We build feed and transfer axes for a large machine maker, whose contract with us is renegotiated every year. We need an AC servo motor with a holding brake and an absolute encoder, to drive these axes directly.

1. Output: 2 kW at 2,000 rpm (9.55 Nm continuous), 28.65 Nm peak, 3,000 rpm top speed, from a 400 V servo drive.
2. Mounting: frame 130 square; pilot 110 h7, 6 mm high; four M8 screws on a 145 mm circle, fitted from the motor side.
3. Shaft: 22 h6, 55 mm out from the flange face, with an 8 x 7 x 36 key and an M6 end thread 20 mm deep.
4. Room: at most 175 mm behind the flange face and 125 mm above the shaft axis, sockets included. Mass at most 10 kg.
5. Shaft load: 980 N radial at the middle of the key together with 392 N axial, for 15,000 h at 2,000 rpm.
6. The brake holds rated torque at rest with its 24 V supply off.
7. Feedback: 17 bits a turn over RS-485 at 5 V. Turns are counted through power cuts on the 3.6 V battery in our cable.
8. Our cables end in MIL-DTL-5015 shell size 20 plugs, 6-way for power and brake, 17-way for feedback. Both plug in from above.
9. Surroundings: 40 C air, coolant splash, IP65 with plugs mated. The motor sits on an iron plate of at least 400 x 400 x 20 mm.
10. Our fitters change brakes on site without soldering. The stored zero must return within 0.1 degree.
11. Bearings and shaft seal are catalogue sizes that several makers supply, so that a change of source needs no new approval.
12. Volume: 12,000 a year.
13. The maker should have machining, grinding, presswork, winding and assembly, with regular suppliers of castings, forgings, extrusions, mouldings, sintered parts, weldments, circuit boards, heat treatment and coatings.

---

**What the axis asks of the motor**

Three load cases count. The first is 9.55 Nm without end in 40 C air, which sets the winding. The second is 28.65 Nm for short times, which sets the current and the grip of every joint in the torque path. The third is 980 N at the middle of the key with 392 N of thrust, which sets the front bearing. The 175 mm of room is the hardest limit, because brake and encoder must share it with the motor.

**Enough torque in a short stack**

I take permanent magnets on the rotor. An unventilated induction motor of this size gives roughly half the shear in the air gap. It would need about 60 mm more stack and overrun the length.

The stator is 120 mm across with a bore of 74 and a stack of 60. Rated torque then asks 9.55 / (2π x 0.037² x 0.06) = 18.5 kPa of shear, which a compact servo motor can carry. A slimmer stator with a bore of 62 would need 60 x (74/62)² = 85 mm of stack, and the motor would come to about 183 mm.

Twelve slots and ten poles allow one short coil on each tooth. They cog every 360/60 = 6 degrees, so the magnets lie in two rows 3 degrees apart. Each coil has 50 turns of 1.0 mm wire, and four in series make a phase. I estimate 1.6 Nm/A, hence 6 A rated and 18 A peak. The voltage between lines is then about 97 V per 1,000 rpm, or 290 V at 3,000 rpm; the winding's inductive drop comes on top and is still to be calculated against 400 V.

**Folding the length**

The end windings reach from 16 to 96 mm behind the flange face, and the terminal pins to 99.5. Bearing hubs placed clear of them, with 1 mm of air, would add 9.5 mm in front and 10.5 mm behind: 177.5 mm in all. So both hubs reach in under the windings.

The brake sits behind the rear bearing, from 107 to 136 mm. Inside the stator housing it would save nothing and could not be changed on site. The encoder board stands at 146 mm and the cover ends at 157.5.

**Bearings for 980 N on the key**

The load acts 44.5 mm ahead of the front bearing's middle, and the bearings are 86.3 mm apart. The front one carries 980 x (1 + 44.5/86.3) = 1,485 N. A 6205 of about 14 kN would last some 7,000 h. A 6305 of 22.5 kN gives (22,500/1,485)³ x 10⁶ / 120,000 = 29,000 h. With the thrust and the preload on top (0.56 x 1,485 + 1.87 x 482 = 1,733 N) it still gives about 18,000 h.

The 6305 is the fixed bearing. A bevelled circlip wedges its outer ring against the shoulder, which takes out end play. The rear 6204 floats against a wave washer of 90 N. Both have non-contact seals and grease for 150 C.

The shaft is C45. At the front circlip groove, 23.9 mm across, bending is 980 N x 34.7 mm, or 25 MPa; tripled for the notch, 75 against some 250 in fatigue. Even a shaft of 20 mm throughout would bow only 0.013 mm between the bearings, against a running gap of 0.5 mm.

**Holding the stator and shedding its heat**

The housing is a 6063 extrusion clamped between two die-cast A380 shields by four M5 x 110 screws. A cast barrel would need draft: 1 degree over 95 mm is 1.7 mm of wall to bore away. The extrusion brings its screw ports with it. Its corners are relieved to a 131 mm circle, so the heads of the M8 mounting screws pass with 0.5 mm to spare.

The bonded stator pack is 0.2 mm larger than the bore. At 150 C the bore grows 0.36 mm and the pack drops in. At 100 C aluminium has outgrown steel by about 0.11 mm, so the fit is still 0.09 tight (0.015 at worst limits) and draws heat out all round. I estimate the winding at 120 C at rated load, or 140 C with poor varnish, against 155 C for class F.

**Insulation and winding**

Slot liners stand 4 mm past the stack at each end for creepage. Glass-filled PPS insulators cap the teeth, and a T-shaped wedge shuts each slot and parts its two coils. I wind a closed ring with a needle. Segments would take more copper, but their joints would have to stay round under the shrink fit. The price is 2.9 mm of each slot left free for the needle.

A ring board joins the coils in star. Its copper is still to be drawn; links 17 mm wide and 0.07 thick would carry 6 A / 1.19 mm² = 5 A/mm².

**A rotor that stays together**

Twenty loaf magnets are bonded to a ten-sided core. At 3,000 rpm each pulls 0.013 kg x 314² x 0.034 m = 44 N. Glass tape backs up the bond. The core is two packs of the same sheet with the rear one turned over, and that gives the skew. Brass plates at both ends are drilled for balance.

**A brake that comes off with three screws**

Six springs of 105 N press on two faces at a mean radius of 32.4 mm. At a friction of 0.3 they hold 630 x 2 x 0.0324 x 0.3 = 12.2 Nm. The brake is bought complete. It plugs in, and it slides off over the encoder's magnet holder, which stays on the shaft.

**An encoder next to a dusty magnet**

An optical disc would suffer from brake dust. I use a magnet on the shaft and an angle sensor 1.3 mm away. A drawn steel dish stands between brake and board. The board's seat is turned in one chucking with the cover's register, and a dowel clocks the cover. Play of 0.03 mm at the dowel and 0.04 mm in the register, at a radius of 63 mm, is 0.06 degrees.

**Sealing and leads**

O-rings of 1.5 mm in grooves 1.17 deep are squeezed 22%. Flat gaskets under pedestal and receptacles are squeezed from 1.0 to 0.75 mm. The pedestal's bare metal rails stop the squeeze of its two gaskets and carry the earth. Phase and brake leads rise through a grommet into the pedestal, where a turn of slack lets the receptacle be lifted for soldering. The encoder harness stays wholly inside the cover.

**Making 12,000 a year**

Each motor takes 120 stator and 120 rotor sheets, so both get progressive dies. Shields, cover and pedestal are die-cast and machined mainly where they fit, seal or take screws and pins. Insulators are moulded. The shaft is turned, milled and ground between centres. Bearings, seal, brake, magnets, receptacles and fasteners are bought.

**Assembly and service**

The stator is wound, soldered, varnished and shrunk into the housing. The rotor is built, balanced and pressed into the front shield's bearing. The housing goes over it on a guide, because the magnets pull sideways. Rear shield, brake and magnet holder follow, then the cover with its encoder already in it. Pedestal, power receptacle, shaft seal and output key come last. For a brake change, four screws free the cover and three the brake.

**Check against the brief**

- Torque and speed: to be tested; current, voltage and temperature are estimates.
- Mounting face and shaft end: met, 110 h7 x 6, holes on 145, 22 h6 x 55, M6 x 20.
- Plugs: shell 20, 6 and 17 ways, from above; the buyer must still name the insert arrangements.
- Room: met, 157.5 of 175 mm behind the flange and 110.5 of 125 mm above the axis.
- Mass: about 9 kg by estimate, under 10; to be weighed.
- Bearing life: met by calculation, about 18,000 h with both loads against 15,000; the supplier must confirm the grease's life.
- Brake: met by calculation, 12.2 against 9.55 Nm; it falls short if friction drops below 0.234, so its maker must guarantee it hot and worn.
- Feedback: 131,072 counts a turn over RS-485 at 5 V are planned; sensor, circuit and battery backing aren't in the model yet and must be designed; accuracy and turn counting to be tested.
- Zero after a brake change: to be tested. The play of dowel and register gives 0.06 degrees at nominal sizes; their tolerances and the sensor's centring add to it. Only 0.04 mm is left for both, so the fits need limits.
- Brake change without soldering: met, by its plug.
- IP65 and 40 C air: to be tested, on the iron plate.
- Catalogue bearings and seal: met, 6305, 6204 and 25 x 40 x 7.
- Volume: dies and moulds suit it; cycle times in winding and assembly have to be worked out.

Weak spots that stay open:

- There is no sensor in the winding, so overload protection rests on the drive; the buyer must say if that will do, or a thermistor goes in.
- The encoder board runs at an estimated 95 C and its connector is rated 105 C; a heat run must bear that out, or the connector changes.
- The nitrile O-rings and flat gaskets sit on a housing at about 96 C, near their limit, and must change to FKM.
- The brake hub's short key sees 1,440 N on 5 x 2 mm, or 144 MPa. That suits holding, not repeated stops from speed; if the buyer expects those, key and hub must grow.

design.py (build123d, millimetres) builds the pieces and their assembly, and ends with product, the parts list, where each made piece names the folder of its shop programs. Its other words: bodies: what moves as one, the first standing still; joins: how the copies of a body hold; joints: a tree, each at 0 in the pose drawn; after: joints that move first; flexible: thin and springy; stops: copies that meet at the end of a range; springs: their two ends; cables: drawn only; order: each copy with the way it comes from, and how far; show: about six seconds of the product at work; stands: false if it is held, hung or bolted down; mounted: what a wall, door or bench holds; in_place: wound, tied or threaded where it sits; yearly: how many are made in a year; spec: the ratings, loads, sizes and flows of such a product; drives: what moves each axis; tools: tool points with their payload; tolerances: datums, sizes and fits that matter, by piece. Part 1 of 3:

FILE: design.py
"""AC servo motor, frame 130: 2 kW at 2000 rpm, 400 V, with holding brake and 17-bit absolute encoder."""

import math
from functools import cache

from build123d import *


# Round pieces are built about z, the shaft's axis, which points to the rear; their y is up.
# Names that end in _AT are stations along the shaft, counted from the flange face.

# Mounting face: frame 130, pilot 110 h7, four holes for M8 on PCD 145
FRAME = 130
HALF = FRAME / 2
CORNER_D = 165
BOLT_CIRCLE = 145
BOLT_HOLE = 8.5
FLANGE_T = 12
PILOT_D = 110
PILOT_H = 6
DISH_D = 100
DISH_DEPTH = 5
NOSE_D = 66
DISH_RIB = (4, 2.5)  # width, height

# Housing
HOUSING_L = 95
LAND = 87
LAND_R = 3
RELIEF_D = 131  # 0.5 clear of the heads of the M8 mounting screws
RELIEF_R = 2
GROOVES = (17.5, 22.5, 27.5)  # from the middle of a side; the pedestal takes the place of the top's inner pair
GROOVE_W = 2
GROOVE_DEPTH = 1.4
PORT = (37, 58.5)  # screw ports, one in each corner of a land
PORT_D = 6.2
BORE = 120
FRONT_BORE = 119  # its step is the stator's shoulder
WINDOW = (20, 13, 4)  # way for the leads: width, length, corner radius
WINDOW_AT = 94.2
GROMMET = (1, 5, 1.5, 0.8)  # wall, depth, lip in front and at the sides
EARTH_AT = 63  # its seat is masked in painting
STATOR_PIN = (4, 8)  # runs in the stack's groove, and clocks it as it drops into the hot housing
STATOR_PIN_X = 12
STATOR_PIN_AT = 83
DOWEL_TIGHT = 0.02  # reamed holes for dowels

# Castings and fits
STOCK = 0.5  # on faces that are machined
LEAD_IN = 0.5
EDGE_BREAK = 0.3  # round the faced ends of the housing and both shields, and the mounting holes
CAST_R = 0.6  # in the inside corners of castings
SPIGOT_L = 4.5
SPIGOT_PLAY = 0.04
CORD = 1.5  # O-rings
CORD_GROOVE = (2, 1.17)  # width, depth
PIN_D = 6  # spring pins that clock the shields
PIN_L = 12
PIN_DEPTH = 7
BODY_SCREW = (5, 110)
BODY_THREAD = 9.4
BODY_DRILLED = 10.7
CLEARANCE = {2.5: 2.7, 3: 3.4, 4: 4.5, 5: 5.5}
PITCH = {2.5: 0.45, 3: 0.5, 4: 0.7, 5: 0.8, 6: 1}

# Bearings: bore, outside, width, ball. With 980 N on the key the front one carries 1485 N: L10 is 29000 h at 2000 rpm.
FRONT_BEARING = (25, 62, 17, 11.1)  # 6305 C3, the fixed one
REAR_BEARING = (20, 47, 14, 7.94)  # 6204 C3, floating
FRONT_SEAT_D = FRONT_BEARING[1] - 0.03  # N7
FRONT_BEARING_AT = 3
SEAL = (25, 40, 7)
SEAL_AT = -5.7
WEB_D = 37  # between seal and bearing
BORE_CLIP = dict(outer=65, groove=66, t=2, bevel=15, relief=0.2, b=5.5, lug=7.3, hole=2.5, gap=8.1)  # its bevel wedges the outer ring against the shoulder
FRONT_CLIP = dict(groove=23.9, slot=1.3, t=1.2, b=3, lug=4.4, hole=2, wide=4, gap=4.2)  # DIN 471 25 x 1.2
HUB_CLIP = dict(groove=16.2, slot=1.1, t=1, b=2.3, lug=3.8, hole=1.7, wide=3.4, gap=3.3)  # DIN 471 17 x 1
WAVE = dict(outer=46.6, inner=39.2, t=0.6, high=2.2)  # 3.94 high when free, 90 N as fitted
FRONT_HUB_D = 71
FRONT_HUB_END = 24.5
FRONT_WALL = 3.5

# Stator: 12 slots, 50 turns of 1.0 wire on each tooth, four coils in series a phase, in star; insulation class F
SHEET = 0.5
SHEETS = 120
STACK = SHEET * SHEETS
STACK_AT = 26
STACK_MIDDLE = STACK_AT + STACK / 2
STACK_END = STACK_AT + STACK
STATOR_D = BORE + 0.2  # the housing, bored H7, is shrunk over it at 150 C, and stays tight at 100 C
STATOR_LIMITS = [-0.04, 0.07]
STATOR_BORE = 74
SLOTS = 12
SLOT_ANGLE = 360 / SLOTS
TOOTH_W = 9.5
SHOE_BACK = 38.6  # this and the next are measured along a tooth
SLOT_BACK = 52.5
SLOT_MOUTH = 3
SLOT_R = 0.75
PEG_CIRCLE = 112
PEG_ANGLES = (0, 150, 210)  # uneven, so that an insulator fits one way only
PEG = (2.4, 2.5)  # diameter, length
PEG_SLOT = (3.1, 2.5)  # length, width: three radial slots centre an insulator however much it has shrunk
PIN_GROOVE = (4.2, 0.3)  # width, room under the pin
LINER_T = 0.25
LINER_OUT = 4  # past each end of the stack: the creepage for 400 V
LINER_TAIL = 8.5  # folded in behind the shoe, to this far from the middle of the tooth
WEDGE = (1, 5.6)  # lies on the liner's tails: thickness, edge from the middle of the tooth
WEDGE_RIB = (1.2, 53.3)  # parts the two coils of a slot: thickness, radius of its tip
CAP_H = LINER_OUT + 0.8  # of the insulator, over the end of a tooth
INSULATOR_T = 1.3
INSULATOR_D = 115
INSULATOR_H = 9
INSULATOR_DRAFT = 1  # degrees
INSULATOR_LEAN = math.tan(math.radians(INSULATOR_DRAFT))
ROOT_R = INSULATOR_T / 2  # in the insulators' inside corners
WALL_R = 0.8  # in the upright corners of their wall and cores
LIP = (14, 10, 1.3)  # width, height, thickness
COIL_SPAN = (39.9, 51.9)  # along the tooth
COIL_SIDE = (4.2, 7)  # build in the slot, at the inner and outer end; 2.9 stay free for the winding needle
COIL_END = (4.6, 5.2)  # build over the end of the tooth
COIL_WIRE = 1
TERMINAL = (54.6, 3.2)  # a pin for start and finish of each coil: along the tooth, to each side
TERMINAL_PIN = (1.5, 8.5, 4)  # diameter, length, depth in its post
TERMINAL_TIGHT = 0.01  # the pin holds by its knurl, which cuts its own way in the brittle post
TERMINAL_POST_D = 3.8
STAND = (54.1, 9.5)  # stand-offs under the ring board: along the tooth, to its side
STAND_ANGLES = (0, 120, 210)  # uneven, so that the board fits one way only
STAND_SIZE = (3, 11.3)  # diameter, height
STAND_PEG = (1.8, 3.6)  # diameter, length: it enters the board before the pins do, with as much room as they have
BOARD_T = 1.6
RING_BOARD_D = (68, 115)
RING_BOARD_NOTCH = (16.6, 53)  # way for the leads: width, floor above the axis
RING_BOARD_AT = STACK_END + STAND_SIZE[1]
TERMINAL_HOLE = 1.8
STAND_HOLE = 2.1
PHASE_PAD = (6.7, 39)  # pitch across, height above the axis
PHASE_HOLE = 1.6

# Rotor: 10 poles in two rows
POLES = 10
SKEW = 3  # degrees between the rows, half a cogging period
CORE_FLATS = 64.5
CORE_BORE = 28
CORE_BORE_LIMITS = [-0.032, 0.032]
CORE_HOLES = (9, 46)  # diameter, circle
NIB = (2.4, 34.2)  # between the magnets: width, radius
TAB = (3.8, 1.3)  # key tab: width, height
MAGNET = (18, 4, 17.5)  # width, thickness, radius of the crown
ROTOR_D = 73  # over the band
BALANCE_PLATE = (58, 2.5)  # the front one runs in the mouth of the bearing hub
BALANCE_BORE = CORE_BORE - 0.01  # 0.05 tight, which the brass bears

# Shaft: 22 h6 x 55 with the 8 x 7 key that this frame has, and an M6 end hole
SHAFT_D = 22
SHAFT_OUT = 55
SHOULDER_AT = -9
OUTPUT_KEY = (8, 7, 36, 4)  # width, height, length, depth of its way
OUTPUT_KEY_AT = -33
KEY_TIGHT = 0.03  # keyways P9
END_THREAD = (6, 20, 24)  # size, tapped, drilled
COLLAR_D = 32
CORE_SEAT_D = CORE_BORE + 0.04
CORE_KEYWAY = (4, 1.55)
REAR_SHOULDER_D = 24.5
JOURNAL_OVER = 0.008  # bearing seats, k5
JOURNAL_LIMITS = [-0.006, 0.003]  # those of k5, from the size as drawn
HUB_SEAT_D = 17
HUB_KEY = (5, 5, 10, 3)
TAIL_D = 14
SHAFT_END = 129
TAIL_THREAD = (6, 16, 18)
TAIL_PILOT = (8, 6.5)  # H7, centres the magnet holder: diameter, depth

# Rear shield
REAR_AT = FLANGE_T + HOUSING_L
REAR_T = 7
REAR_HUB = (56, 17)  # diameter, length
REAR_BEARING_AT = REAR_AT - WAVE["high"] - REAR_BEARING[2]
COVER_SPIGOT_D = 102
BRAKE_PILOT_L = 2.5
LEAD_SLOT = (24, 12, 39.3)  # way for the brake's plug, and room behind the phase joints: width, height, middle above the axis
COVER_SCREW_CIRCLE = 126
COVER_SCREW_ANGLE = 30
COVER_DOWEL = (4, 10, 3.5)  # keeps the encoder's zero when the cover is refitted: diameter, length, stand-out
COVER_DOWEL_ANGLE = 250  # on the circle of the screws

# Holding brake, 24 V 0.56 A: 630 N of springs on two faces at a mean radius of 32.4 hold 12 N m at a friction of 0.3
BRAKE_D = 92
BRAKE_L = 29
BRAKE_BORE = 30
BRAKE_PLATE_T = 3
BRAKE_DISC = (73, 4)
BRAKE_LINING = (56, 0.5)  # bore of the rubbing faces, height over the web
ARMATURE_T = 5
BRAKE_GAP = 0.2
BRAKE_CIRCLE = 82  # sleeves and springs
BRAKE_SCREW_ANGLE = 30
BRAKE_SLEEVE_D = 7
BRAKE_COIL = (47, 72, 11.8)
BRAKE_SPRING = (6.4, 1.2, 12)  # outside, wire, fitted length (6 active coils, 16.2 free, 105 N)
BRAKE_HUB = (26, 33, 12)  # across flats, across corners, length
BRAKE_HUB_AT = 105.3
BRAKE_CHANNEL = (13, 40)  # along its top, for leads and plug: width, floor above the axis
BRAKE_SOCKET = (8, 6, 5.05)  # 2 ways, its mouth toward the flange
BRAKE_PLUG = (6, 8, 4)
BRAKE_PLUG_PITCH = 2
ARMATURE_Z = BRAKE_PLATE_T + BRAKE_DISC[1]
POLE_FACE_Z = ARMATURE_Z + ARMATURE_T + BRAKE_GAP
BRAKE_SCREW_SINK = 5
BRAKE_END = REAR_AT + BRAKE_L

# Encoder: the board lies in a turned seat of the cover, 10 behind the brake and apart from it
BOARD_AT = 146
SENSOR = (1.2, 1.3)  # height of the chip, gap to the magnet
SENSOR_MAGNET = (8, 2.5)  # magnetised across
HOLDER = (13, BOARD_AT - sum(SENSOR) - SHAFT_END, 14)  # across flats, length, stud
HOLDER_HEX_L = 6
HOLDER_NOSE_D = 12
HOLDER_PILOT = (TAIL_PILOT[0] - 0.015, 6)  # diameter, length
ENCODER_BOARD_D = 46
BOARD_SEAT_D = ENCODER_BOARD_D + 0.06
BOARD_SCREW_CIRCLE = 39
BOARD_SCREW_ANGLE = 30
BOARD_BOSS_D = 5.4
BOARD_THREAD = (5.3, 6)  # tapped, drilled
SEAT_RIB_W = 3
SOCKET = (12, 4.05, 4.25)  # JST GH, 7 ways, side entry
SOCKET_Y = 15
PLUG = (10, 5.7, 3.2)
PLUG_PITCH = 1.25
CUP = (53, 6.5, 0.76)  # magnetic shield, the wall between brake and encoder: bore, depth, sheet
CUP_RADII = (2.5, 2.5)  # bottom, flange
CUP_HOLE = HOLDER_NOSE_D + 1.5
CUP_FLANGE_D = 75
CUP_SCREW_CIRCLE = 66
CUP_BOSS_D = 6
CUP_THREAD = (6.1, 6.9)  # tapped, drilled

# Rear cover
COVER_AT = REAR_AT + REAR_T
COVER_L = 43.5
COVER_RIM = (110, 8)
COVER_DRUM = (101, 23)
COVER_END_D = 66
COVER_WALL = 3
COVER_EAR = (10, 4)
DOWEL_SLOT = (COVER_DOWEL[0] + 0.03, 0.8)  # radial, in a fifth ear: width, travel
PRY_NOTCH = (6.35, 6, 1.5, 52.8)  # in the joint face on both sides: width of the cutter, its stroke, depth, radius of the floor
PAD_TOP = 57.6
PAD_POCKET = (31, 29, 21)  # across, along, width of the arms
PAD_THREAD = (7.2, 8)  # tapped, drilled
PAD_CORING = (13.5, 53.9, 4.4, 6.8)  # two pockets in the joint face, outside the O-ring: x, y, diameter, depth

# Receptacles: flange and barrel of MIL-DTL-5015 shell size 20, box mounting, with a short back
POWER_AT = 83
ENCODER_AT = 138.5
SHELL_FLANGE = (38, 3)
SHELL_HOLES = 29.4
SHELL_BARREL = (31.75, 27.5, 20)  # outside, bore, height
SHELL_RIBS = (5, 3.4, 1.1)
SHELL_BACK = (24, 4)
INSERT = (21, 7)  # diameter, thickness
INSERT_RIB = (11.5, 10, 0.5, 1.5)  # keeps it in its shell: outer and inner radius, start, width
INSERT_LAP = 1  # the power insert laps its shell at both ends: the creepage for 500 V
PIN_TOP = 18
CUP_L = 3.5  # solder cups
POWER_PINS = {"V": (0, 7, 2.4), "U": (-6.7, 2.5, 2.4), "W": (6.7, 2.5, 2.4), "PE": (0, 0, 2.4), "B+": (-4.2, -6, 1.6), "B-": (4.2, -6, 1.6)}
ENCODER_PINS = ((12, 8.4, 90), (5, 3.9, 90))  # rings of count, radius, first angle
GASKET_T = 1  # sheet of 60 Shore A, ISO 3302-1 ST1
GASKET_GAP = 0.75  # squeezed by a quarter
GASKET_W = 35.6

# Pedestal, about the axis of its receptacle
PEDESTAL_H = 22.5
GASKET_BED = GASKET_W + 0.3  # beside it two rails, left bare of paint, bear on housing and receptacle: they earth both and stop the squeeze
PEDESTAL_SCREW = (3, 32)  # 5.7 in the housing, which is tapped through; set with thread sealant
PEDESTAL_FRONT = 29
PEDESTAL_FOOT = 2.4
PEDESTAL_R = 2
PEDESTAL_WALL = 3
PEDESTAL_CHANNEL = 22
PEDESTAL_ROOM_D = 31
SHELL_HOLE = 26
POWER_Z = FRAME + PEDESTAL_H
ENCODER_Z = HALF + PAD_TOP + GASKET_GAP

FOOT = (Align.CENTER, Align.CENTER, Align.MIN)


def polar(radius, angle):
    return radius * math.cos(math.radians(angle)), radius * math.sin(math.radians(angle))


def ring_of(count, circle, first):
    return [polar(circle / 2, first + k * 360 / count) for k in range(count)]


def turned_by(point, angle):
    c, s = polar(1, angle)
    return (point[0] * c - point[1] * s, point[0] * s + point[1] * c, *point[2:])


BOLTS = ring_of(4, BOLT_CIRCLE, 45)
BODY_SCREWS = [turned_by(PORT, a) for a in range(0, 360, 90)]
SPARE_PORTS = [(-x, y) for x, y in BODY_SCREWS]
PIN_PLACE = SPARE_PORTS[2]
COVER_SCREWS = ring_of(4, COVER_SCREW_CIRCLE, COVER_SCREW_ANGLE)
BRAKE_SCREWS = ring_of(3, BRAKE_CIRCLE, BRAKE_SCREW_ANGLE)
BRAKE_SPRINGS = ring_of(6, BRAKE_CIRCLE, 0)
BOARD_SCREWS = ring_of(3, BOARD_SCREW_CIRCLE, BOARD_SCREW_ANGLE)
CUP_SCREWS = ring_of(3, CUP_SCREW_CIRCLE, BOARD_SCREW_ANGLE)
SHELL_SCREWS = [(x * SHELL_HOLES / 2, y * SHELL_HOLES / 2) for x, y in ((-1, -1), (1, -1), (1, 1), (-1, 1))]
DOWEL_PLACE = polar(COVER_SCREW_CIRCLE / 2, COVER_DOWEL_ANGLE)
PEGS = [polar(PEG_CIRCLE / 2, a) for a in PEG_ANGLES]
TEETH = [SLOT_ANGLE * (k + 0.5) for k in range(SLOTS)]
TOOTH_TERMINALS = [(TERMINAL[0], side * TERMINAL[1]) for side in (-1, 1)]  # start, finish
TERMINALS = [turned_by(p, a) for a in TEETH for p in TOOTH_TERMINALS]
STANDS = [turned_by(STAND, TEETH[0] + a) for a in STAND_ANGLES]


def outline(points, plane=Plane.XY):
    """A face through corners (x, y) or (x, y, radius)."""
    with BuildSketch(plane) as sketch:
        with BuildLine():
            Polyline(*[p[:2] for p in points], close=True)
        make_face()
        for x, y, radius in (p for p in points if len(p) == 3):
            fillet(sketch.vertices().sort_by_distance((x, y, 0))[0], radius)
    return sketch.sketch


def half_section(points):
    """The same with corners (radius, z), to be revolved about z."""
    return outline(points, Plane.XZ)


def bore_cut(contour):
    """What a boring tool takes away along a contour."""
    return half_section([(0, contour[0][1]), *contour, (0, contour[-1][1])])


def outside_cut(contour):
    """What a turning tool takes away along a contour."""
    return half_section([(FRAME, contour[0][1]), *contour, (FRAME, contour[-1][1])])


def groove_cut(floor, mouth, start, width):
    return half_section([(floor, start), (mouth, start), (mouth, start + width), (floor, start + width)])


def coring(sketch, depth, taper):
    """The cores of pockets that are sunk from a sketch, with rounded floors."""
    with BuildPart() as cores:
        extrude(sketch, amount=depth, dir=(0, 0, -1), taper=taper)
        fillet(cores.edges().group_by(Axis.Z)[0], CAST_R)
    return cores.part


def cast_spigot(diameter, root, tip):
    """The section of a spigot as cast, with stock, draft and a round root."""
    r, sunk = diameter / 2 + STOCK, root + math.copysign(STOCK, root - tip)
    return half_section([(0, tip), (r, tip), (r + 0.2, root, CAST_R), (r + 1.2, root), (r + 1.2, sunk), (0, sunk)])


def spigot(bore, root, way):
    """A spigot for a bore, from its tip to the face at root: its contour, and its O-ring groove as floor radius and start."""
    r, tip = (bore - SPIGOT_PLAY) / 2, root + way * SPIGOT_L
    contour = [(r - LEAD_IN - 1, tip + way), (r, tip - way * LEAD_IN), (r, root)]
    return contour, (bore / 2 - CORD_GROOVE[1], root + way * SPIGOT_L / 2 - CORD_GROOVE[0] / 2)


def rim_at(part, z):
    """The outline of a piece's widest face at z."""
    return max((face.outer_wire() for face in part.faces().filter_by(Plane.XY) if abs(face.center().Z - z) < 0.001), key=lambda wire: wire.length)


def cross_outline():
    """The section of the body: four lands, with the corners relieved for the mounting bolts."""
    with BuildSketch() as sketch:
        Circle(RELIEF_D / 2)
        Rectangle(FRAME, LAND)
        Rectangle(LAND, FRAME)
        Rectangle(FRAME, FRAME, mode=Mode.INTERSECT)
        fillet([v for v in sketch.vertices() if abs(math.hypot(v.X, v.Y) - math.hypot(HALF, LAND / 2)) < 0.01], LAND_R)
        fillet([v for v in sketch.vertices() if abs(math.hypot(v.X, v.Y) - RELIEF_D / 2) < 0.01 and abs(min(abs(v.X), abs(v.Y)) - LAND / 2) < 0.01], RELIEF_R)
    return sketch.sketch


# ---------------------------------------------------------------- front shield

SEAL_FLOOR = SEAL_AT + SEAL[2]
BORE_CLIP_AT = FRONT_BEARING_AT + FRONT_BEARING[2]
FRONT_SPIGOT, FRONT_CORD = spigot(FRONT_BORE, FLANGE_T, 1)
PILOT_CONTOUR = [(PILOT_D / 2 - 2, -PILOT_H - 1), (PILOT_D / 2, -PILOT_H + 1), (PILOT_D / 2, 0)]
SEAL_CONTOUR = [(SEAL[1] / 2 + 0.6, -PILOT_H - 1), (SEAL[1] / 2, -PILOT_H + 1), (SEAL[1] / 2, SEAL_FLOOR), (WEB_D / 2 - 1, SEAL_FLOOR)]
FRONT_SEAT_CONTOUR = [
    (FRONT_SEAT_D / 2 + LEAD_IN + 1, FRONT_HUB_END + 1), (FRONT_SEAT_D / 2, FRONT_HUB_END - LEAD_IN),
    (FRONT_SEAT_D / 2, FRONT_BEARING_AT), (FRONT_BEARING[1] / 2 - 4, FRONT_BEARING_AT),
]
# The sloping flank of the bevelled circlip and of its groove, from inside the bore to the groove's floor: radius, distance from the bearing
CLIP_FLANK = [(r, BORE_CLIP["t"] - (r - FRONT_BEARING[1] / 2) * math.tan(math.radians(BORE_CLIP["bevel"]))) for r in (FRONT_BEARING[1] / 2 - 1, BORE_CLIP["groove"] / 2)]
# Pockets that core the flange out from behind, eight times round
CORING_DEPTH = 8.5
LAND_POCKET = [(60.1, 11.5, 1.2), (62.8, 11.5, 1.2), (62.8, 32, 2), (52, 32, 2), (57, 22, 10)]
MIDDLE_POCKET = (62.1, 2.2, 19, 6)  # beside the spigot in the middle of each land: place, width, length, depth
CORNER_POCKET = ((60.3, 44), 4.4)  # place, diameter
BOLT_POCKET = (125.6, 3.6, 37, 16)  # an arc inside each bolt: circle, width, start and length in degrees
HUB_POCKET = (50, 4.4, -12, 24)  # the same in the bearing's shoulder, at each rib
HUB_CORING = 5


@cache
def front_shield_casting():
    floor, back, tip = DISH_DEPTH - PILOT_H, DISH_DEPTH - PILOT_H + FRONT_WALL, FLANGE_T + SPIGOT_L
    seat, wall, hub = FRONT_BEARING[1] / 2, FRONT_BORE / 2 - 3.3, FRONT_HUB_D / 2
    with BuildPart() as casting:
        with BuildSketch(Plane.XY.offset(-STOCK)):
            Rectangle(FRAME, FRAME)
            Circle(CORNER_D / 2, mode=Mode.INTERSECT)
        extrude(amount=FLANGE_T + 2 * STOCK, taper=1.4)
        revolve(cast_spigot(PILOT_D, -STOCK, -PILOT_H), Axis.Z)
        revolve(cast_spigot(FRONT_BORE, FLANGE_T + STOCK, tip), Axis.Z)
        # the dish in the pilot, and the room for the end windings
        revolve(half_section([(NOSE_D / 2 - 0.2, -PILOT_H - 1), (NOSE_D / 2 + 1, floor, 1.5), (DISH_D / 2 - 1, floor, 1.5), (DISH_D / 2 + 0.2, -PILOT_H - 1)]), Axis.Z, mode=Mode.SUBTRACT)
        revolve(half_section([(0, tip), (0, back), (wall - 0.7, back, 1.5), (wall, tip)]), Axis.Z, mode=Mode.SUBTRACT)
        revolve(half_section([(0, back - 1), (hub + 2.5, back - 1), (hub + 2.5, back), (hub + 0.6, back, 1.5), (hub, FRONT_HUB_END), (0, FRONT_HUB_END)]), Axis.Z)
        with BuildSketch(Plane.XY.offset(floor + 0.5)):
            with PolarLocations((NOSE_D + DISH_D) / 4, 4, 45):
                Rectangle((DISH_D - NOSE_D) / 2 + 3, DISH_RIB[0] + 0.6)
        extrude(amount=-DISH_RIB[1] - 0.5, taper=6)
        fillet([edge for edge in casting.edges(Select.NEW) if edge.is_interior], CAST_R)
        with BuildSketch(Plane.XY.offset(back - 0.5)):  # ribs from the hub to the rim
            with PolarLocations((hub + wall) / 2, 4):
                Rectangle(wall - hub + 3, 3.6)
        extrude(amount=FLANGE_T - back - 1, taper=3.5)
        fillet([edge for edge in casting.edges(Select.NEW) if edge.is_interior], CAST_R)
        with BuildSketch(Plane.XY.offset(FLANGE_T + STOCK + CAST_R)) as pockets:
            with PolarLocations(0, 4):
                add(outline(LAND_POCKET))
                with Locations(CORNER_POCKET[0]):
                    Circle(CORNER_POCKET[1] / 2)
                SlotArc(Edge.make_circle(BOLT_POCKET[0] / 2, start_angle=BOLT_POCKET[2], end_angle=sum(BOLT_POCKET[2:])), BOLT_POCKET[1])
            mirror(about=Plane.YZ)
        add(coring(pockets.sketch, CORING_DEPTH + CAST_R, 3.2), mode=Mode.SUBTRACT)
        with BuildSketch(Plane.XY.offset(FLANGE_T + STOCK + CAST_R)) as pockets:
            with PolarLocations(MIDDLE_POCKET[0], 4):
                SlotOverall(MIDDLE_POCKET[2], MIDDLE_POCKET[1], rotation=90)
        add(coring(pockets.sketch, MIDDLE_POCKET[3] + CAST_R, 3.2), mode=Mode.SUBTRACT)
        revolve(bore_cut([
            (SEAL[1] / 2 - 0.3, -PILOT_H), (SEAL[1] / 2 - 0.75, SEAL_FLOOR - STOCK, CAST_R), (WEB_D / 2, SEAL_FLOOR - STOCK), (WEB_D / 2 + 0.15, FRONT_BEARING_AT - STOCK),
            (seat - 3.5, FRONT_BEARING_AT - STOCK), (seat - 3, FRONT_BEARING_AT + 0.3), (seat - 1, FRONT_BEARING_AT + 0.3), (seat - 0.25, FRONT_HUB_END),
        ]), Axis.Z, mode=Mode.SUBTRACT)
        with BuildSketch(Plane.XY.offset(FRONT_BEARING_AT + 0.3)) as pockets:
            with PolarLocations(0, 8):
                SlotArc(Edge.make_circle(HUB_POCKET[0] / 2, start_angle=HUB_POCKET[2], end_angle=sum(HUB_POCKET[2:])), HUB_POCKET[1])
        add(coring(pockets.sketch, HUB_CORING, 4.5), mode=Mode.SUBTRACT)
        with Locations(*[(x, y, -STOCK) for x, y in BOLTS]):
            Cone(BOLT_HOLE / 2 - 0.9, BOLT_HOLE / 2 - 0.3, FLANGE_T + 2 * STOCK, align=FOOT, mode=Mode.SUBTRACT)
        with Locations(*[(x, y, FLANGE_T + STOCK - CORING_DEPTH) for x, y in BODY_SCREWS]):
            Cone(1.3, 1.8, CORING_DEPTH, align=FOOT, mode=Mode.SUBTRACT)
        with Locations(*[(x, y, FLANGE_T - PIN_DEPTH + STOCK) for x, y in SPARE_PORTS]):
            Cone(PIN_D / 2 - 0.8, PIN_D / 2 - 0.35, PIN_DEPTH, align=FOOT, mode=Mode.SUBTRACT)
    return casting.part


def make_front_shield():
    with BuildPart() as shield:
        add(front_shield_casting())
        for contour in (PILOT_CONTOUR, FRONT_SPIGOT):
            revolve(outside_cut(contour), Axis.Z, mode=Mode.SUBTRACT)
        for contour in (SEAL_CONTOUR, FRONT_SEAT_CONTOUR):
            revolve(bore_cut(contour), Axis.Z, mode=Mode.SUBTRACT)
        revolve(groove_cut(FRONT_CORD[0], HALF, FRONT_CORD[1], CORD_GROOVE[0]), Axis.Z, mode=Mode.SUBTRACT)
        revolve(half_section([(r, BORE_CLIP_AT + z) for r, z in CLIP_FLANK] + [(r, BORE_CLIP_AT - BORE_CLIP["relief"]) for r, _ in reversed(CLIP_FLANK)]), Axis.Z, mode=Mode.SUBTRACT)
        with Locations(*BOLTS):
            Hole(BOLT_HOLE / 2)
        chamfer(shield.edges(Select.NEW).filter_by(GeomType.CIRCLE), EDGE_BREAK)
        with Locations((0, 0, FLANGE_T)):
            with Locations(*BODY_SCREWS):
                Hole(BODY_SCREW[0] / 2, BODY_THREAD)
                Hole((BODY_SCREW[0] - PITCH[5]) / 2, BODY_DRILLED)
            with Locations(PIN_PLACE):
                Hole(PIN_D / 2, PIN_DEPTH)
        for z in (0, FLANGE_T):
            chamfer(rim_at(shield.part, z).edges(), EDGE_BREAK)
    return shield.part


# ---------------------------------------------------------------- housing

STATOR_SHOULDER = STACK_AT - FLANGE_T
HOUSING_CONTOUR = [(BORE / 2 + 0.7, HOUSING_L + 1), (BORE / 2, HOUSING_L - 1), (BORE / 2, STATOR_SHOULDER), (FRONT_BORE / 2, STATOR_SHOULDER), (FRONT_BORE / 2, -0.3)]
HOUSING_MOUTH = [(FRONT_BORE / 2 + 0.7, -1), (FRONT_BORE / 2 - 0.35, 2)]
PEDESTAL_SCREWS = [(x, POWER_AT + y - FLANGE_T) for x, y in SHELL_SCREWS]
STATOR_PIN_HOLE = (-STATOR_PIN_X, STATOR_PIN_AT - FLANGE_T)


def housing_section():
    """The extrusion as it leaves the die."""
    with BuildSketch() as section:
        add(cross_outline())
        for side in range(0, 360, 90):
            offsets = GROOVES[1:] if side == 90 else GROOVES
            with Locations(Rot(0, 0, side)):
                with Locations(*[(HALF, way * offset) for offset in offsets for way in (-1, 1)]):
                    SlotOverall(2 * GROOVE_DEPTH, GROOVE_W, mode=Mode.SUBTRACT)
        Circle(FRONT_BORE / 2 - STOCK, mode=Mode.SUBTRACT)
        with Locations(*BODY_SCREWS, *SPARE_PORTS):
            Circle(PORT_D / 2, mode=Mode.SUBTRACT)
    return section.sketch


def make_housing():
    top = Plane(origin=(0, HALF, 0), x_dir=(-1, 0, 0), z_dir=(0, 1, 0))
    with BuildPart() as housing:
        extrude(housing_section(), amount=HOUSING_L)
        for contour in (HOUSING_CONTOUR, HOUSING_MOUTH):
            revolve(bore_cut(contour), Axis.Z, mode=Mode.SUBTRACT)
        with BuildSketch(top):
            with Locations((0, WINDOW_AT - FLANGE_T)):
                RectangleRounded(*WINDOW)
            with Locations((0, EARTH_AT - FLANGE_T)):
                Circle(4 / 2)
            with Locations(STATOR_PIN_HOLE):
                Circle((STATOR_PIN[0] - DOWEL_TIGHT) / 2)
            with Locations(*PEDESTAL_SCREWS):
                Circle(PEDESTAL_SCREW[0] / 2)
        extrude(amount=-10, mode=Mode.SUBTRACT)
        for z in (0, HOUSING_L):
            chamfer(rim_at(housing.part, z).edges(), EDGE_BREAK)
    return housing.part


def make_lead_grommet():
    """Lines the window; z = 0 lies on the housing. Its lip stops short of the pedestal's rear wall, which holds it down."""
    (width, length, corner), (wall, depth, front, side) = WINDOW, GROMMET
    with BuildPart() as grommet:
        with BuildSketch():
            RectangleRounded(width + 0.2, length + 0.2, corner + 0.1)
        extrude(amount=-depth)
        with BuildSketch():
            with Locations((0, -length / 2 - front)):
                RectangleRounded(width + 2 * side, length - 2, 1.5, align=(Align.CENTER, Align.MIN))
        extrude(amount=wall)
        with BuildSketch():
            RectangleRounded(width - 2 * wall, length - 2 * wall, corner - wall)
        extrude(amount=depth, both=True, mode=Mode.SUBTRACT)
    return grommet.part


# ---------------------------------------------------------------- rear shield (z = 0 on the face that meets the housing)

REAR_SPIGOT, REAR_CORD = spigot(BORE, 0, -1)
COVER_SPIGOT, COVER_CORD = spigot(COVER_SPIGOT_D, REAR_T, 1)
BRAKE_PILOT_R = BRAKE_D / 2 + 0.05
BRAKE_BOSS = (9, 6)  # diameter, height
REAR_SEAT_CONTOUR = [(REAR_BEARING[1] / 2 + LEAD_IN + 1, -REAR_HUB[1] - 1), (REAR_BEARING[1] / 2 + 0.01, -REAR_HUB[1] + LEAD_IN), (REAR_BEARING[1] / 2 + 0.01, 1.5)]
BRAKE_SEAT_CONTOUR = [(BRAKE_PILOT_R + LEAD_IN + 0.3, BRAKE_PILOT_L + 0.3), (BRAKE_PILOT_R, BRAKE_PILOT_L - LEAD_IN), (BRAKE_PILOT_R, 0), (REAR_BEARING[1] / 2 - 1, 0)]


@cache
def rear_shield_casting():
    hub, front, tip = REAR_HUB[0] / 2, -SPIGOT_L, REAR_T + SPIGOT_L
    seat, room = REAR_BEARING[1] / 2, BRAKE_D / 2 + 1.5
    with BuildPart() as casting:
        extrude(cross_outline().moved(Pos(0, 0, -STOCK)), amount=REAR_T + 2 * STOCK, taper=1.8)
        revolve(half_section([(0, -REAR_HUB[1]), (hub, -REAR_HUB[1]), (hub + 0.4, front, 1.5), (hub + 3, front), (hub + 3, 0), (0, 0)]), Axis.Z)
        revolve(cast_spigot(BORE, -STOCK, front), Axis.Z)
        revolve(cast_spigot(COVER_SPIGOT_D, REAR_T + STOCK, tip), Axis.Z)
        with Locations(*[(x, y, -BRAKE_BOSS[1]) for x, y in BRAKE_SCREWS]):
            Cone(BRAKE_BOSS[0] / 2, BRAKE_BOSS[0] / 2 + 0.3, BRAKE_BOSS[1] - 2, align=FOOT)
        # a ring pocket keeps the wall even behind the spigot
        revolve(half_section([(room + 2.5, front - 1), (room + 3.2, REAR_T - 4, 1.5), (BORE / 2 - 4.2, REAR_T - 4, 1.5), (BORE / 2 - 3.5, front - 1)]), Axis.Z, mode=Mode.SUBTRACT)
        revolve(bore_cut([(room + 0.5, tip), (room, BRAKE_PILOT_L, 0.8), (BRAKE_PILOT_R - STOCK, BRAKE_PILOT_L), (BRAKE_PILOT_R - STOCK - 0.2, STOCK, CAST_R), (seat - 0.95, STOCK), (seat - 0.25, -REAR_HUB[1])]), Axis.Z, mode=Mode.SUBTRACT)
        with BuildSketch(Plane.XY.offset(front)):
            with Locations((0, LEAD_SLOT[2])):
                SlotOverall(*LEAD_SLOT[:2])
        extrude(amount=SPIGOT_L + STOCK, taper=4.5, mode=Mode.SUBTRACT)
    return casting.part


def make_rear_shield():
    with BuildPart() as shield:
        add(rear_shield_casting())
        for contour, (floor, start) in ((REAR_SPIGOT, REAR_CORD), (COVER_SPIGOT, COVER_CORD)):
            revolve(outside_cut(contour), Axis.Z, mode=Mode.SUBTRACT)
            revolve(groove_cut(floor, HALF, start, CORD_GROOVE[0]), Axis.Z, mode=Mode.SUBTRACT)
        for contour in (REAR_SEAT_CONTOUR, BRAKE_SEAT_CONTOUR):
            revolve(bore_cut(contour), Axis.Z, mode=Mode.SUBTRACT)
        with Locations(*BODY_SCREWS):
            Hole(CLEARANCE[5] / 2)
        with Locations(*COVER_SCREWS, *BRAKE_SCREWS):
            Hole(4 / 2)
        with Locations(PIN_PLACE):
            Hole(PIN_D / 2)
        with Locations(DOWEL_PLACE):
            Hole((COVER_DOWEL[0] - DOWEL_TIGHT) / 2)
        for z in (0, REAR_T):
            chamfer(rim_at(shield.part, z).edges(), EDGE_BREAK)
    return shield.part


# ---------------------------------------------------------------- rear cover (z = 0 on its mouth)

PAD_Z = ENCODER_AT - COVER_AT
PAD_FACE = Plane(origin=(0, PAD_TOP, PAD_Z), x_dir=(-1, 0, 0), z_dir=(0, 1, 0))
COVER_SEAT_L = SPIGOT_L + 0.5
COVER_CONTOUR = [(COVER_SPIGOT_D / 2 + 0.7, -1), (COVER_SPIGOT_D / 2, 1), (COVER_SPIGOT_D / 2, COVER_SEAT_L), (COVER_DRUM[0] / 2 - COVER_WALL, COVER_SEAT_L)]
BOARD_Z = BOARD_AT - COVER_AT
# Three ribs are turned in one chucking with the seat for the spigot: a face for the magnetic shield, then pilot and floor for the board
BOARD_SEAT_CONTOUR = [
    (CUP_FLANGE_D / 2 + 0.5, BOARD_Z - 1), (CUP_FLANGE_D / 2 + 0.5, BOARD_Z), (BOARD_SEAT_D / 2 + 0.4, BOARD_Z), (BOARD_SEAT_D / 2, BOARD_Z + 0.4),
    (BOARD_SEAT_D / 2, BOARD_Z + BOARD_T), ((BOARD_SCREW_CIRCLE - BOARD_BOSS_D) / 2 - 1, BOARD_Z + BOARD_T),
]
PRY_R = PRY_NOTCH[3] + PRY_NOTCH[0] / 2


@cache
def seat_ribs():
    """Three ribs, each with a boss for the board and one for the shield, drafted toward the mouth."""
    root, draft = COVER_L - COVER_WALL + 1, 3
    with BuildPart() as rib:
        for top, d, circle, start, end in (
            (BOARD_Z + BOARD_T - STOCK, BOARD_BOSS_D, BOARD_SCREW_CIRCLE, BOARD_SCREW_CIRCLE / 2, BOARD_SEAT_D / 2 + 1),
            (BOARD_Z - STOCK, CUP_BOSS_D, CUP_SCREW_CIRCLE, BOARD_SEAT_D / 2 - STOCK, CUP_FLANGE_D / 2 + 3),
        ):
            grow = (root - top) * math.tan(math.radians(draft))
            with Locations((circle / 2, 0, top)):
                Cone(d / 2, d / 2 + grow, root - top, align=FOOT)
            with BuildSketch(Plane.XY.offset(top)):
                with Locations(((start + end) / 2, 0)):
                    Rectangle(end - start, SEAT_RIB_W)
            extrude(amount=root - top, taper=-draft)
    with BuildPart() as ribs:
        with PolarLocations(0, 3, BOARD_SCREW_ANGLE):
            add(rib.part)
    return ribs.part


@cache
def cover_room():
    """The inside of the cover, as cast."""
    drum, seat = COVER_DRUM[0] / 2 - COVER_WALL, COVER_SPIGOT_D / 2
    with BuildPart() as room:
        revolve(bore_cut([(seat - 0.3, -STOCK), (seat - 0.7, COVER_SEAT_L - STOCK), (drum + 0.7, COVER_SEAT_L - STOCK), (drum, COVER_DRUM[1] - 1, 3), (COVER_END_D / 2 - 1.4, COVER_L - COVER_WALL, 3)]), Axis.Z)
        with BuildSketch(Plane.XY.offset(COVER_SEAT_L - STOCK)):  # a channel keeps the wall thin under the pad
            Circle(seat - 0.8)
            Rectangle(PAD_POCKET[0] + 1, seat, align=(Align.CENTER, Align.MIN), mode=Mode.INTERSECT)
        extrude(amount=PAD_Z - COVER_SEAT_L - 5, taper=2.5)
        add(seat_ribs(), mode=Mode.SUBTRACT)
    return room.part


@cache
def pad_pocket():
    """The room under the encoder receptacle, which a slide forms."""
    across, along, arm = PAD_POCKET
    with BuildPart() as pocket:
        with BuildSketch(PAD_FACE.offset(2)) as mouth:
            Rectangle(across, arm)
            Rectangle(arm, along)
            fillet(mouth.vertices(), 1.9)
        extrude(amount=-PAD_TOP / 2 - 4, taper=1.9)
    return pocket.part


@cache
def cover_skin():
    rim, drum, wide = COVER_RIM[0] / 2, COVER_DRUM[0] / 2, SHELL_FLANGE[0]
    with BuildPart() as skin:
        revolve(half_section([(0, -STOCK), (rim, -STOCK), (rim - 0.3, COVER_RIM[1], 1.5), (drum + 0.6, COVER_RIM[1], 1.5), (drum, COVER_DRUM[1], 6), (COVER_END_D / 2, COVER_L, 6), (0, COVER_L)]), Axis.Z)
        with BuildSketch(Plane.XY.offset(-STOCK)):
            for count, first in ((4, COVER_SCREW_ANGLE), (1, COVER_DOWEL_ANGLE)):
                with PolarLocations(COVER_SCREW_CIRCLE / 2 - COVER_EAR[0] / 2, count, first):
                    SlotCenterToCenter(COVER_EAR[0], COVER_EAR[0])
        extrude(amount=COVER_EAR[1] + STOCK, taper=3)
        with BuildSketch(Plane.XY.offset(-STOCK)):
            Rectangle(wide, PAD_TOP + 0.85, align=(Align.CENTER, Align.MIN))
        extrude(amount=COVER_L + STOCK, taper=0.8)
    return skin.part


@cache
def rear_cover_casting():
    with BuildPart() as casting:
        add(cover_skin())
        add(cover_room(), mode=Mode.SUBTRACT)
        add(pad_pocket(), mode=Mode.SUBTRACT)
        x, y, d, depth = PAD_CORING
        with Locations((-x, y, -STOCK), (x, y, -STOCK)):
            Cone(d / 2, d / 2 - 0.4, depth + STOCK, align=FOOT, mode=Mode.SUBTRACT)
    return casting.part


def make_rear_cover():
    with BuildPart() as cover:
        add(rear_cover_casting())
        split(bisect_by=Plane.XY, keep=Keep.TOP)
        for contour in (COVER_CONTOUR, BOARD_SEAT_CONTOUR):
            revolve(bore_cut(contour), Axis.Z, mode=Mode.SUBTRACT)
        with Locations(*COVER_SCREWS):
            Hole(CLEARANCE[4] / 2)
        with BuildSketch():
            with Locations(DOWEL_PLACE):
                SlotCenterToCenter(DOWEL_SLOT[1], DOWEL_SLOT[0], rotation=COVER_DOWEL_ANGLE)
        extrude(amount=COVER_EAR[1], mode=Mode.SUBTRACT)
        with BuildSketch():
            with PolarLocations(PRY_R, 2):
                SlotCenterToCenter(PRY_NOTCH[1], PRY_NOTCH[0], rotation=90)
        extrude(amount=PRY_NOTCH[2], mode=Mode.SUBTRACT)
        for places, z, size, (thread, drilled) in ((BOARD_SCREWS, BOARD_Z + BOARD_T, 2.5, BOARD_THREAD), (CUP_SCREWS, BOARD_Z, 3, CUP_THREAD)):
            with Locations(*[(x, y, z) for x, y in places]):
                Cylinder(size / 2, thread, align=FOOT, mode=Mode.SUBTRACT)
                Cylinder((size - PITCH[size]) / 2, drilled, align=FOOT, mode=Mode.SUBTRACT)
        with Locations(PAD_FACE):
            Box(SHELL_FLANGE[0] + 2, 2 * COVER_L, 2, align=FOOT, mode=Mode.SUBTRACT)
            with Locations(*SHELL_SCREWS):
                Hole(3 / 2, PAD_THREAD[0])
                Hole((3 - PITCH[3]) / 2, PAD_THREAD[1])
    return cover.part


# ---------------------------------------------------------------- pedestal (z up from its base, -y toward the flange)


def pedestal_plan(front, grow, z):
    """A level section of the outside: the receptacle's square, drawn out to the front."""
    half = SHELL_FLANGE[0] / 2 + grow
    return outline([(-half, -front, PEDESTAL_R), (half, -front, PEDESTAL_R), (half, half, PEDESTAL_R), (-half, half, PEDESTAL_R)], Plane.XY.offset(z))


def pedestal_opening(front, grow, z):
    """A level section of the room inside: a channel with a bay on each side, between the four screw posts."""
    a, b, c = PEDESTAL_CHANNEL / 2 + grow, PEDESTAL_ROOM_D / 2 + grow, SHELL_FLANGE[0] / 2 - PEDESTAL_WALL + grow
    side = [(a, -front), (a, -a), (b, -a), (b, a), (a, a), (a, c)]
    return outline([(x, y, 1.5) for x, y in side] + [(-x, y, 1.5) for x, y in reversed(side)], Plane.XY.offset(z))


@cache
def pedestal_skin():
    with BuildPart() as skin:
        loft([pedestal_plan(PEDESTAL_FRONT, 0.5, -STOCK), pedestal_plan(PEDESTAL_FRONT - 0.15, 0.4, PEDESTAL_FOOT), pedestal_plan(SHELL_FLANGE[0] / 2, 0, PEDESTAL_H + STOCK)], ruled=True)
    return skin.part


@cache
def pedestal_casting():
    half, top, ceiling = SHELL_FLANGE[0] / 2, PEDESTAL_H + STOCK, PEDESTAL_H - GASKET_GAP - PEDESTAL_WALL
    with BuildPart() as casting:
        add(pedestal_skin())
        with BuildPart(mode=Mode.SUBTRACT) as room:
            loft([pedestal_opening(PEDESTAL_FRONT - PEDESTAL_WALL, 0.2, -STOCK), pedestal_opening(half - 1.5, -0.6, ceiling)], ruled=True)
            fillet(room.edges().group_by(Axis.Z)[-1], CAST_R)
        with Locations((0, 0, ceiling)):
            Cone(SHELL_HOLE / 2 + 0.3, SHELL_HOLE / 2, top - ceiling, align=FOOT, mode=Mode.SUBTRACT)
    return casting.part


def make_pedestal():
    with BuildPart() as pedestal:
        add(pedestal_casting())
        Box(FRAME, FRAME, PEDESTAL_H, align=FOOT, mode=Mode.INTERSECT)
        with Locations((0, 0, 0), (0, 0, PEDESTAL_H)):
            Box(GASKET_BED, FRAME, 2 * GASKET_GAP, mode=Mode.SUBTRACT)
        with Locations(*SHELL_SCREWS):
            Hole(CLEARANCE[3] / 2)
    return pedestal.part


GASKET_HOLE = 3.2
GASKET_R = 1


def make_pedestal_gasket():
    with BuildPart() as gasket:
        with BuildSketch():
            with Locations((0, -PEDESTAL_FRONT)):
                RectangleRounded(GASKET_W, PEDESTAL_FRONT + SHELL_FLANGE[0] / 2 + 0.4, GASKET_R, align=(Align.CENTER, Align.MIN))
            add(pedestal_opening(PEDESTAL_FRONT - PEDESTAL_WALL, 0, 0), mode=Mode.SUBTRACT)
            with Locations(*SHELL_SCREWS):
                Circle(GASKET_HOLE / 2, mode=Mode.SUBTRACT)
        extrude(amount=GASKET_T)
    return gasket.part


def make_receptacle_gasket():
    with BuildPart() as gasket:
        with BuildSketch():
            RectangleRounded(GASKET_W, SHELL_FLANGE[0], GASKET_R)
            Circle(SHELL_HOLE / 2, mode=Mode.SUBTRACT)
            with Locations(*SHELL_SCREWS):
                Circle(GASKET_HOLE / 2, mode=Mode.SUBTRACT)
        extrude(amount=GASKET_T)
    return gasket.part


# ---------------------------------------------------------------- shaft (z = 0 in the plane of the flange face; keyways at +x)

CORE_SEAT_AT = STACK_AT - BALANCE_PLATE[1]
CORE_SEAT_END = STACK_END + BALANCE_PLATE[1]
HUB_CLIP_AT = BRAKE_HUB_AT + BRAKE_HUB[2]
HUB_KEY_AT = BRAKE_HUB_AT + BRAKE_HUB[2] / 2
# steps from each end toward the collar: diameter, station where it starts, chamfer
SHAFT_FRONT = [(SHAFT_D, -SHAFT_OUT, 1), (FRONT_BEARING[0] + JOURNAL_OVER, SHOULDER_AT, 1), (COLLAR_D, BORE_CLIP_AT, 0.3)]
SHAFT_REAR = [
    (TAIL_D, SHAFT_END, LEAD_IN), (HUB_SEAT_D - 0.02, HUB_CLIP_AT + 3, LEAD_IN), (REAR_BEARING[0] + JOURNAL_OVER, BRAKE_HUB_AT, LEAD_IN),
    (REAR_SHOULDER_D, REAR_BEARING_AT, 0.3), (CORE_SEAT_D, CORE_SEAT_END + 1, LEAD_IN), (COLLAR_D, CORE_SEAT_AT, 0.3),
]
SHAFT_GROOVES = [(FRONT_CLIP, FRONT_BEARING_AT - FRONT_CLIP["slot"]), (HUB_CLIP, HUB_CLIP_AT)]


def stepped(steps, way):
    """The contour of a row of steps, from the end of the shaft inward."""
    points = []
    for k, (d, z, edge) in enumerate(steps):
        if k:
            points.append((steps[k - 1][0] / 2, z))
        points += [(d / 2 - edge, z), (d / 2, z + way * edge)]
    return points


CENTRE_SEAT = 0.7  # a side


def end_hole(face, way, size, tapped, drilled, pilot=None):
    """A tapped hole in the end of the shaft, with the 60 degree seat for a centre, and a pilot bore if it has one."""
    core, mouth = (size - PITCH[size]) / 2, (pilot[0] if pilot else size) / 2
    bore = [(mouth, pilot[1]), (size / 2, pilot[1])] if pilot else []
    section = [(mouth + CENTRE_SEAT, 0), (mouth, CENTRE_SEAT * math.sqrt(3)), *bore, (size / 2, tapped), (core, tapped), (core, drilled), (0, drilled + 0.6 * core)]
    return [(r, face + way * depth) for r, depth in section]

def make_shaft():
    with BuildPart() as shaft:
        revolve(half_section([*end_hole(-SHAFT_OUT, 1, *END_THREAD)[::-1], *stepped(SHAFT_FRONT, 1), *stepped(SHAFT_REAR, -1)[::-1], *end_hole(SHAFT_END, -1, *TAIL_THREAD, TAIL_PILOT)]), Axis.Z)
        for clip, start in SHAFT_GROOVES:
            revolve(groove_cut(clip["groove"] / 2, COLLAR_D, start, clip["slot"]), Axis.Z, mode=Mode.SUBTRACT)
        for d, (width, _, length, depth), middle in ((SHAFT_D, OUTPUT_KEY, OUTPUT_KEY_AT), (HUB_SEAT_D, HUB_KEY, HUB_KEY_AT)):
            with BuildSketch(Plane.YZ.offset(d / 2 - depth)):
                with Locations((0, middle)):
                    SlotOverall(length, width - KEY_TIGHT, rotation=90)
            extrude(amount=depth + 1, mode=Mode.SUBTRACT)
        with BuildSketch(Plane.YZ.offset(CORE_BORE / 2 - CORE_KEYWAY[1])):  # for the tabs of the laminations, open to the rear
            with Locations((0, (STACK_AT + REAR_BEARING_AT) / 2)):
                SlotCenterToCenter(REAR_BEARING_AT - STACK_AT, CORE_KEYWAY[0], rotation=90)
        extrude(amount=CORE_KEYWAY[1] + 1, mode=Mode.SUBTRACT)
    return shaft.part


# ---------------------------------------------------------------- stator (a tooth lies along +x)


def slot_corners(tooth_w, shoe_back, slot_back, radius):
    """One slot, about +x, from inside the bore."""
    c, s = polar(1, SLOT_ANGLE / 2)
    side = [
        (STATOR_BORE / 2 - 2, SLOT_MOUTH / 2), ((shoe_back - SLOT_MOUTH / 2 * s) / c, SLOT_MOUTH / 2, 0.3),
        turned_by((shoe_back, -tooth_w / 2, 0.3), SLOT_ANGLE / 2), turned_by((slot_back, -tooth_w / 2, radius), SLOT_ANGLE / 2),
    ]
    return [*side, (slot_back / c, 0, radius), *[(p[0], -p[1], *p[2:]) for p in reversed(side)]]


STATOR_SLOT = slot_corners(TOOTH_W, SHOE_BACK, SLOT_BACK, SLOT_R)
GROOVE_FLOOR = HALF - STATOR_PIN[1] - PIN_GROOVE[1]
STATOR_NOTCH = [
    turned_by((STATOR_PIN_X + side * PIN_GROOVE[0] / 2, y, 0.3), -TEETH[0])
    for side, y in ((-1, GROOVE_FLOOR), (1, GROOVE_FLOOR), (1, BORE / 2 + 1), (-1, BORE / 2 + 1))
]


def make_stator_lamination():
    with BuildPart() as lamination:
        with BuildSketch():
            Circle(STATOR_D / 2)
            Circle(STATOR_BORE / 2, mode=Mode.SUBTRACT)
            with PolarLocations(0, SLOTS, SLOT_ANGLE / 2):
                add(outline(STATOR_SLOT), mode=Mode.SUBTRACT)
            with Locations(*[Location(place, angle) for place, angle in zip(PEGS, PEG_ANGLES)]):
                SlotOverall(*PEG_SLOT, mode=Mode.SUBTRACT)
            add(outline(STATOR_NOTCH), mode=Mode.SUBTRACT)
        extrude(amount=SHEET)
    return lamination.part


LINER_L = STACK + 2 * LINER_OUT


def across_slot(side):
    """Corners of one side of a slot, given along and across its tooth, with their mirror images on the other side."""
    side = [turned_by(p, SLOT_ANGLE / 2) for p in side]
    return side, [(p[0], -p[1], *p[2:]) for p in reversed(side)]


def slot_middle(along, *radius):
    """Where two faces that lie so far along their teeth meet, in the middle of the slot."""
    return (along / polar(1, SLOT_ANGLE / 2)[0], 0, *radius)


def make_slot_liner():
    """Lines the back and the flanks of a slot and the backs of both shoes, about +x."""
    def fold(inset, radius):
        flank = -TOOTH_W / 2 - inset
        near, far = across_slot([(SHOE_BACK + inset, -LINER_TAIL), (SHOE_BACK + inset, flank, radius), (SLOT_BACK - inset, flank, radius)])
        return [*near, slot_middle(SLOT_BACK - inset, radius), *far]

    with BuildPart() as liner:
        extrude(outline(fold(0, SLOT_R) + fold(LINER_T, SLOT_R - LINER_T)[::-1]), amount=LINER_L, dir=(0, 0, 1))
    return liner.part


def wedge_section():
    (t, edge), (rib, tip), under = WEDGE, WEDGE_RIB, SHOE_BACK + LINER_T
    near, far = across_slot([(under, -edge, 0.3), (under + t, -edge, 0.3)])
    root = slot_middle(under + t)[0] - rib / 2 * math.tan(math.radians(SLOT_ANGLE / 2))
    return outline([slot_middle(under), *near, (root, rib / 2, 0.4), (tip, rib / 2, 0.4), (tip, -rib / 2, 0.4), (root, -rib / 2, 0.4), *far])


def make_slot_wedge():
    """Pushed in after winding: it shuts the slot's mouth, keeps the turns off the shoes and parts the two coils."""
    with BuildPart() as wedge:
        extrude(wedge_section(), amount=LINER_L, dir=(0, 0, 1))
    return wedge.part


COIL_WINDOW = (TOOTH_W + 2 * LINER_T, STACK + 2 * CAP_H, CAP_H - LINER_OUT)
CAP_CORE = (SHOE_BACK + 0.6, SLOT_BACK - 0.5, TOOTH_W - 0.1 - 2 * INSULATOR_T)  # from, to, width


def insulator_with(posts):
    """Caps the teeth between the ends of the liners, and walls the coils in; z = 0 lies on the stack. Posts (places, diameter) stand in its wall."""
    width, back, lip_back = TOOTH_W - 0.1, SLOT_BACK + 0.05, SHOE_BACK - 0.05
    lean = CAP_H * INSULATOR_LEAN
    with BuildPart() as insulator:
        with BuildSketch():
            Circle(INSULATOR_D / 2)
        extrude(amount=INSULATOR_T)
        with BuildSketch(Plane.XY.offset(INSULATOR_T)) as wall:
            RegularPolygon(back + 1.5, SLOTS, major_radius=False, rotation=SLOT_ANGLE / 2)
            for places, d in posts:
                with Locations(*places):
                    Circle(d / 2)
            fillet(wall.vertices(), WALL_R)
        extrude(amount=INSULATOR_H - INSULATOR_T)
        draft(insulator.faces().filter_by_position(Axis.Z, INSULATOR_T + 1, INSULATOR_H - 1), Plane.XY.offset(INSULATOR_T), INSULATOR_DRAFT)
        fillet(insulator.faces().filter_by(Plane.XY).sort_by(Axis.Z)[1].inner_wires().edges(), ROOT_R)
        with BuildPart(mode=Mode.SUBTRACT) as room:
            with BuildSketch() as plan:
                RegularPolygon(back, SLOTS, major_radius=False, rotation=SLOT_ANGLE / 2)
                fillet(plan.vertices(), WALL_R)
            extrude(amount=INSULATOR_H)
            draft(room.faces().filter_by(Plane.XY, reverse=True), Plane.XY, -INSULATOR_DRAFT)
        with BuildPart(mode=Mode.PRIVATE) as cap:
            crown = [(side * (width / 2 - lean), CAP_H, COIL_WINDOW[2]) for side in (1, -1)]
            extrude(outline([(-width / 2, 0), (width / 2, 0), *crown], Plane.YZ.offset(lip_back - 0.5)), amount=back - lip_back + 1, dir=(1, 0, 0))
            with BuildSketch():  # the lip stands on the shoe, clear of the wedge's way
                with Locations((lip_back - LIP[2] / 2, 0)):
                    RectangleRounded(LIP[2], LIP[0], 0.4)
            extrude(amount=LIP[1], taper=INSULATOR_DRAFT)
            fillet([edge for edge in cap.edges(Select.NEW) if edge.center().Z > 0], ROOT_R)
            with BuildPart(mode=Mode.SUBTRACT) as core:  # cored from below
                with BuildSketch():
                    with Locations((CAP_CORE[0], 0)):
                        RectangleRounded(CAP_CORE[1] - CAP_CORE[0], CAP_CORE[2], WALL_R, align=(Align.MIN, Align.CENTER))
                extrude(amount=CAP_H - INSULATOR_T, taper=INSULATOR_DRAFT)
                fillet(core.edges().group_by(Axis.Z)[-1], ROOT_R)
        with PolarLocations(0, SLOTS):
            add(cap.part)
        fillet([edge for edge in insulator.edges(Select.NEW) if edge.center().Z > 0], ROOT_R)
        with Locations(*[(x, y, -PEG[1]) for x, y in PEGS]):
            Cone(PEG[0] / 2 - 0.15, PEG[0] / 2, PEG[1], align=FOOT)
    return insulator.part


def make_end_insulator():
    return insulator_with([])


def make_terminal_insulator():
    """The insulator of the lead end: it has a post for each terminal pin, and three stand-offs whose pegs locate the ring board."""
    (stand, high), (peg, peg_l), (pin, _, sunk) = STAND_SIZE, STAND_PEG, TERMINAL_PIN
    posts, stands = [turned_by(p, -TEETH[0]) for p in TERMINALS], [turned_by(STAND, a) for a in STAND_ANGLES]
    column = [(stand / 2 - (z - INSULATOR_T) * INSULATOR_LEAN, z) for z in (INSULATOR_H, high)]
    with BuildPart() as insulator:
        add(insulator_with([(posts, TERMINAL_POST_D), (stands, stand)]))
        with Locations(*[(x, y, INSULATOR_H - sunk) for x, y in posts]):
            Cylinder((pin - TERMINAL_TIGHT) / 2, sunk, align=FOOT, mode=Mode.SUBTRACT)
        with BuildPart(mode=Mode.PRIVATE) as stand_off:
            revolve(half_section([
                (0, INSULATOR_H), *column, (peg / 2, high), (peg / 2 - 0.02, high + peg_l - 1), (peg / 2 - 0.5, high + peg_l), (0, high + peg_l),
            ]), Axis.Z)
        with Locations(*stands):
            add(stand_off.part)
    return insulator.part


def make_terminal_pin():
    d, length, _ = TERMINAL_PIN
    with BuildPart() as pin:
        Cylinder(d / 2, length, align=FOOT)
        chamfer(pin.edges().filter_by(GeomType.CIRCLE), d / 4)
    return pin.part


def make_coil():
    """The winding of one tooth, about the middle of the stack; start and finish are wrapped twice round their pins."""
    width, length, edge = COIL_WINDOW
    wrap_z, pin = STACK / 2 + INSULATOR_H + 0.05, TERMINAL_PIN[0] / 2 + 0.02
    with BuildPart() as coil:
        for u, side, end in zip(COIL_SPAN, COIL_SIDE, COIL_END):
            with BuildSketch(Plane.YZ.offset(u)):
                RectangleRounded(width + 2 * side, length + 2 * end, end + edge)
        loft()
        with BuildSketch(Plane.YZ):
            RectangleRounded(width, length, edge)
        extrude(amount=BORE, mode=Mode.SUBTRACT)
        with BuildSketch(Plane.YZ.offset(COIL_SPAN[1] - 1)):
            with Locations(*[(v, wrap_z + 0.6 * COIL_WIRE) for _, v in TOOTH_TERMINALS]):
                Circle(COIL_WIRE / 2)
        extrude(amount=TERMINAL[0] - COIL_SPAN[1] + 1)
        with Locations(*[(u, v, wrap_z) for u, v in TOOTH_TERMINALS]):
            Cylinder(pin + COIL_WIRE, 2 * COIL_WIRE, align=FOOT)
            Cylinder(pin, 2 * COIL_WIRE, align=FOOT, mode=Mode.SUBTRACT)
    return coil.part


def ring_board_blank():
    with BuildSketch() as blank:
        Circle(RING_BOARD_D[1] / 2)
        Circle(RING_BOARD_D[0] / 2, mode=Mode.SUBTRACT)
        with Locations((0, RING_BOARD_NOTCH[1])):
            RectangleRounded(RING_BOARD_NOTCH[0], 10, 1, align=(Align.CENTER, Align.MIN), mode=Mode.SUBTRACT)
    return blank.sketch


def make_ring_board():
    with BuildPart() as board:
        with BuildSketch():
            add(ring_board_blank())
            with Locations(*TERMINALS):
                Circle(TERMINAL_HOLE / 2, mode=Mode.SUBTRACT)
            with Locations(*STANDS):
                Circle(STAND_HOLE / 2, mode=Mode.SUBTRACT)
            with Locations(*[(side * PHASE_PAD[0], PHASE_PAD[1]) for side in (-1, 0, 1)]):
                Circle(PHASE_HOLE / 2, mode=Mode.SUBTRACT)
        extrude(amount=BOARD_T)
    return board.part


# ---------------------------------------------------------------- rotor (the key tab lies on +x, half the skew off a pole)

POLE_ANGLES = [SKEW / 2 + k * 360 / POLES for k in range(POLES)]
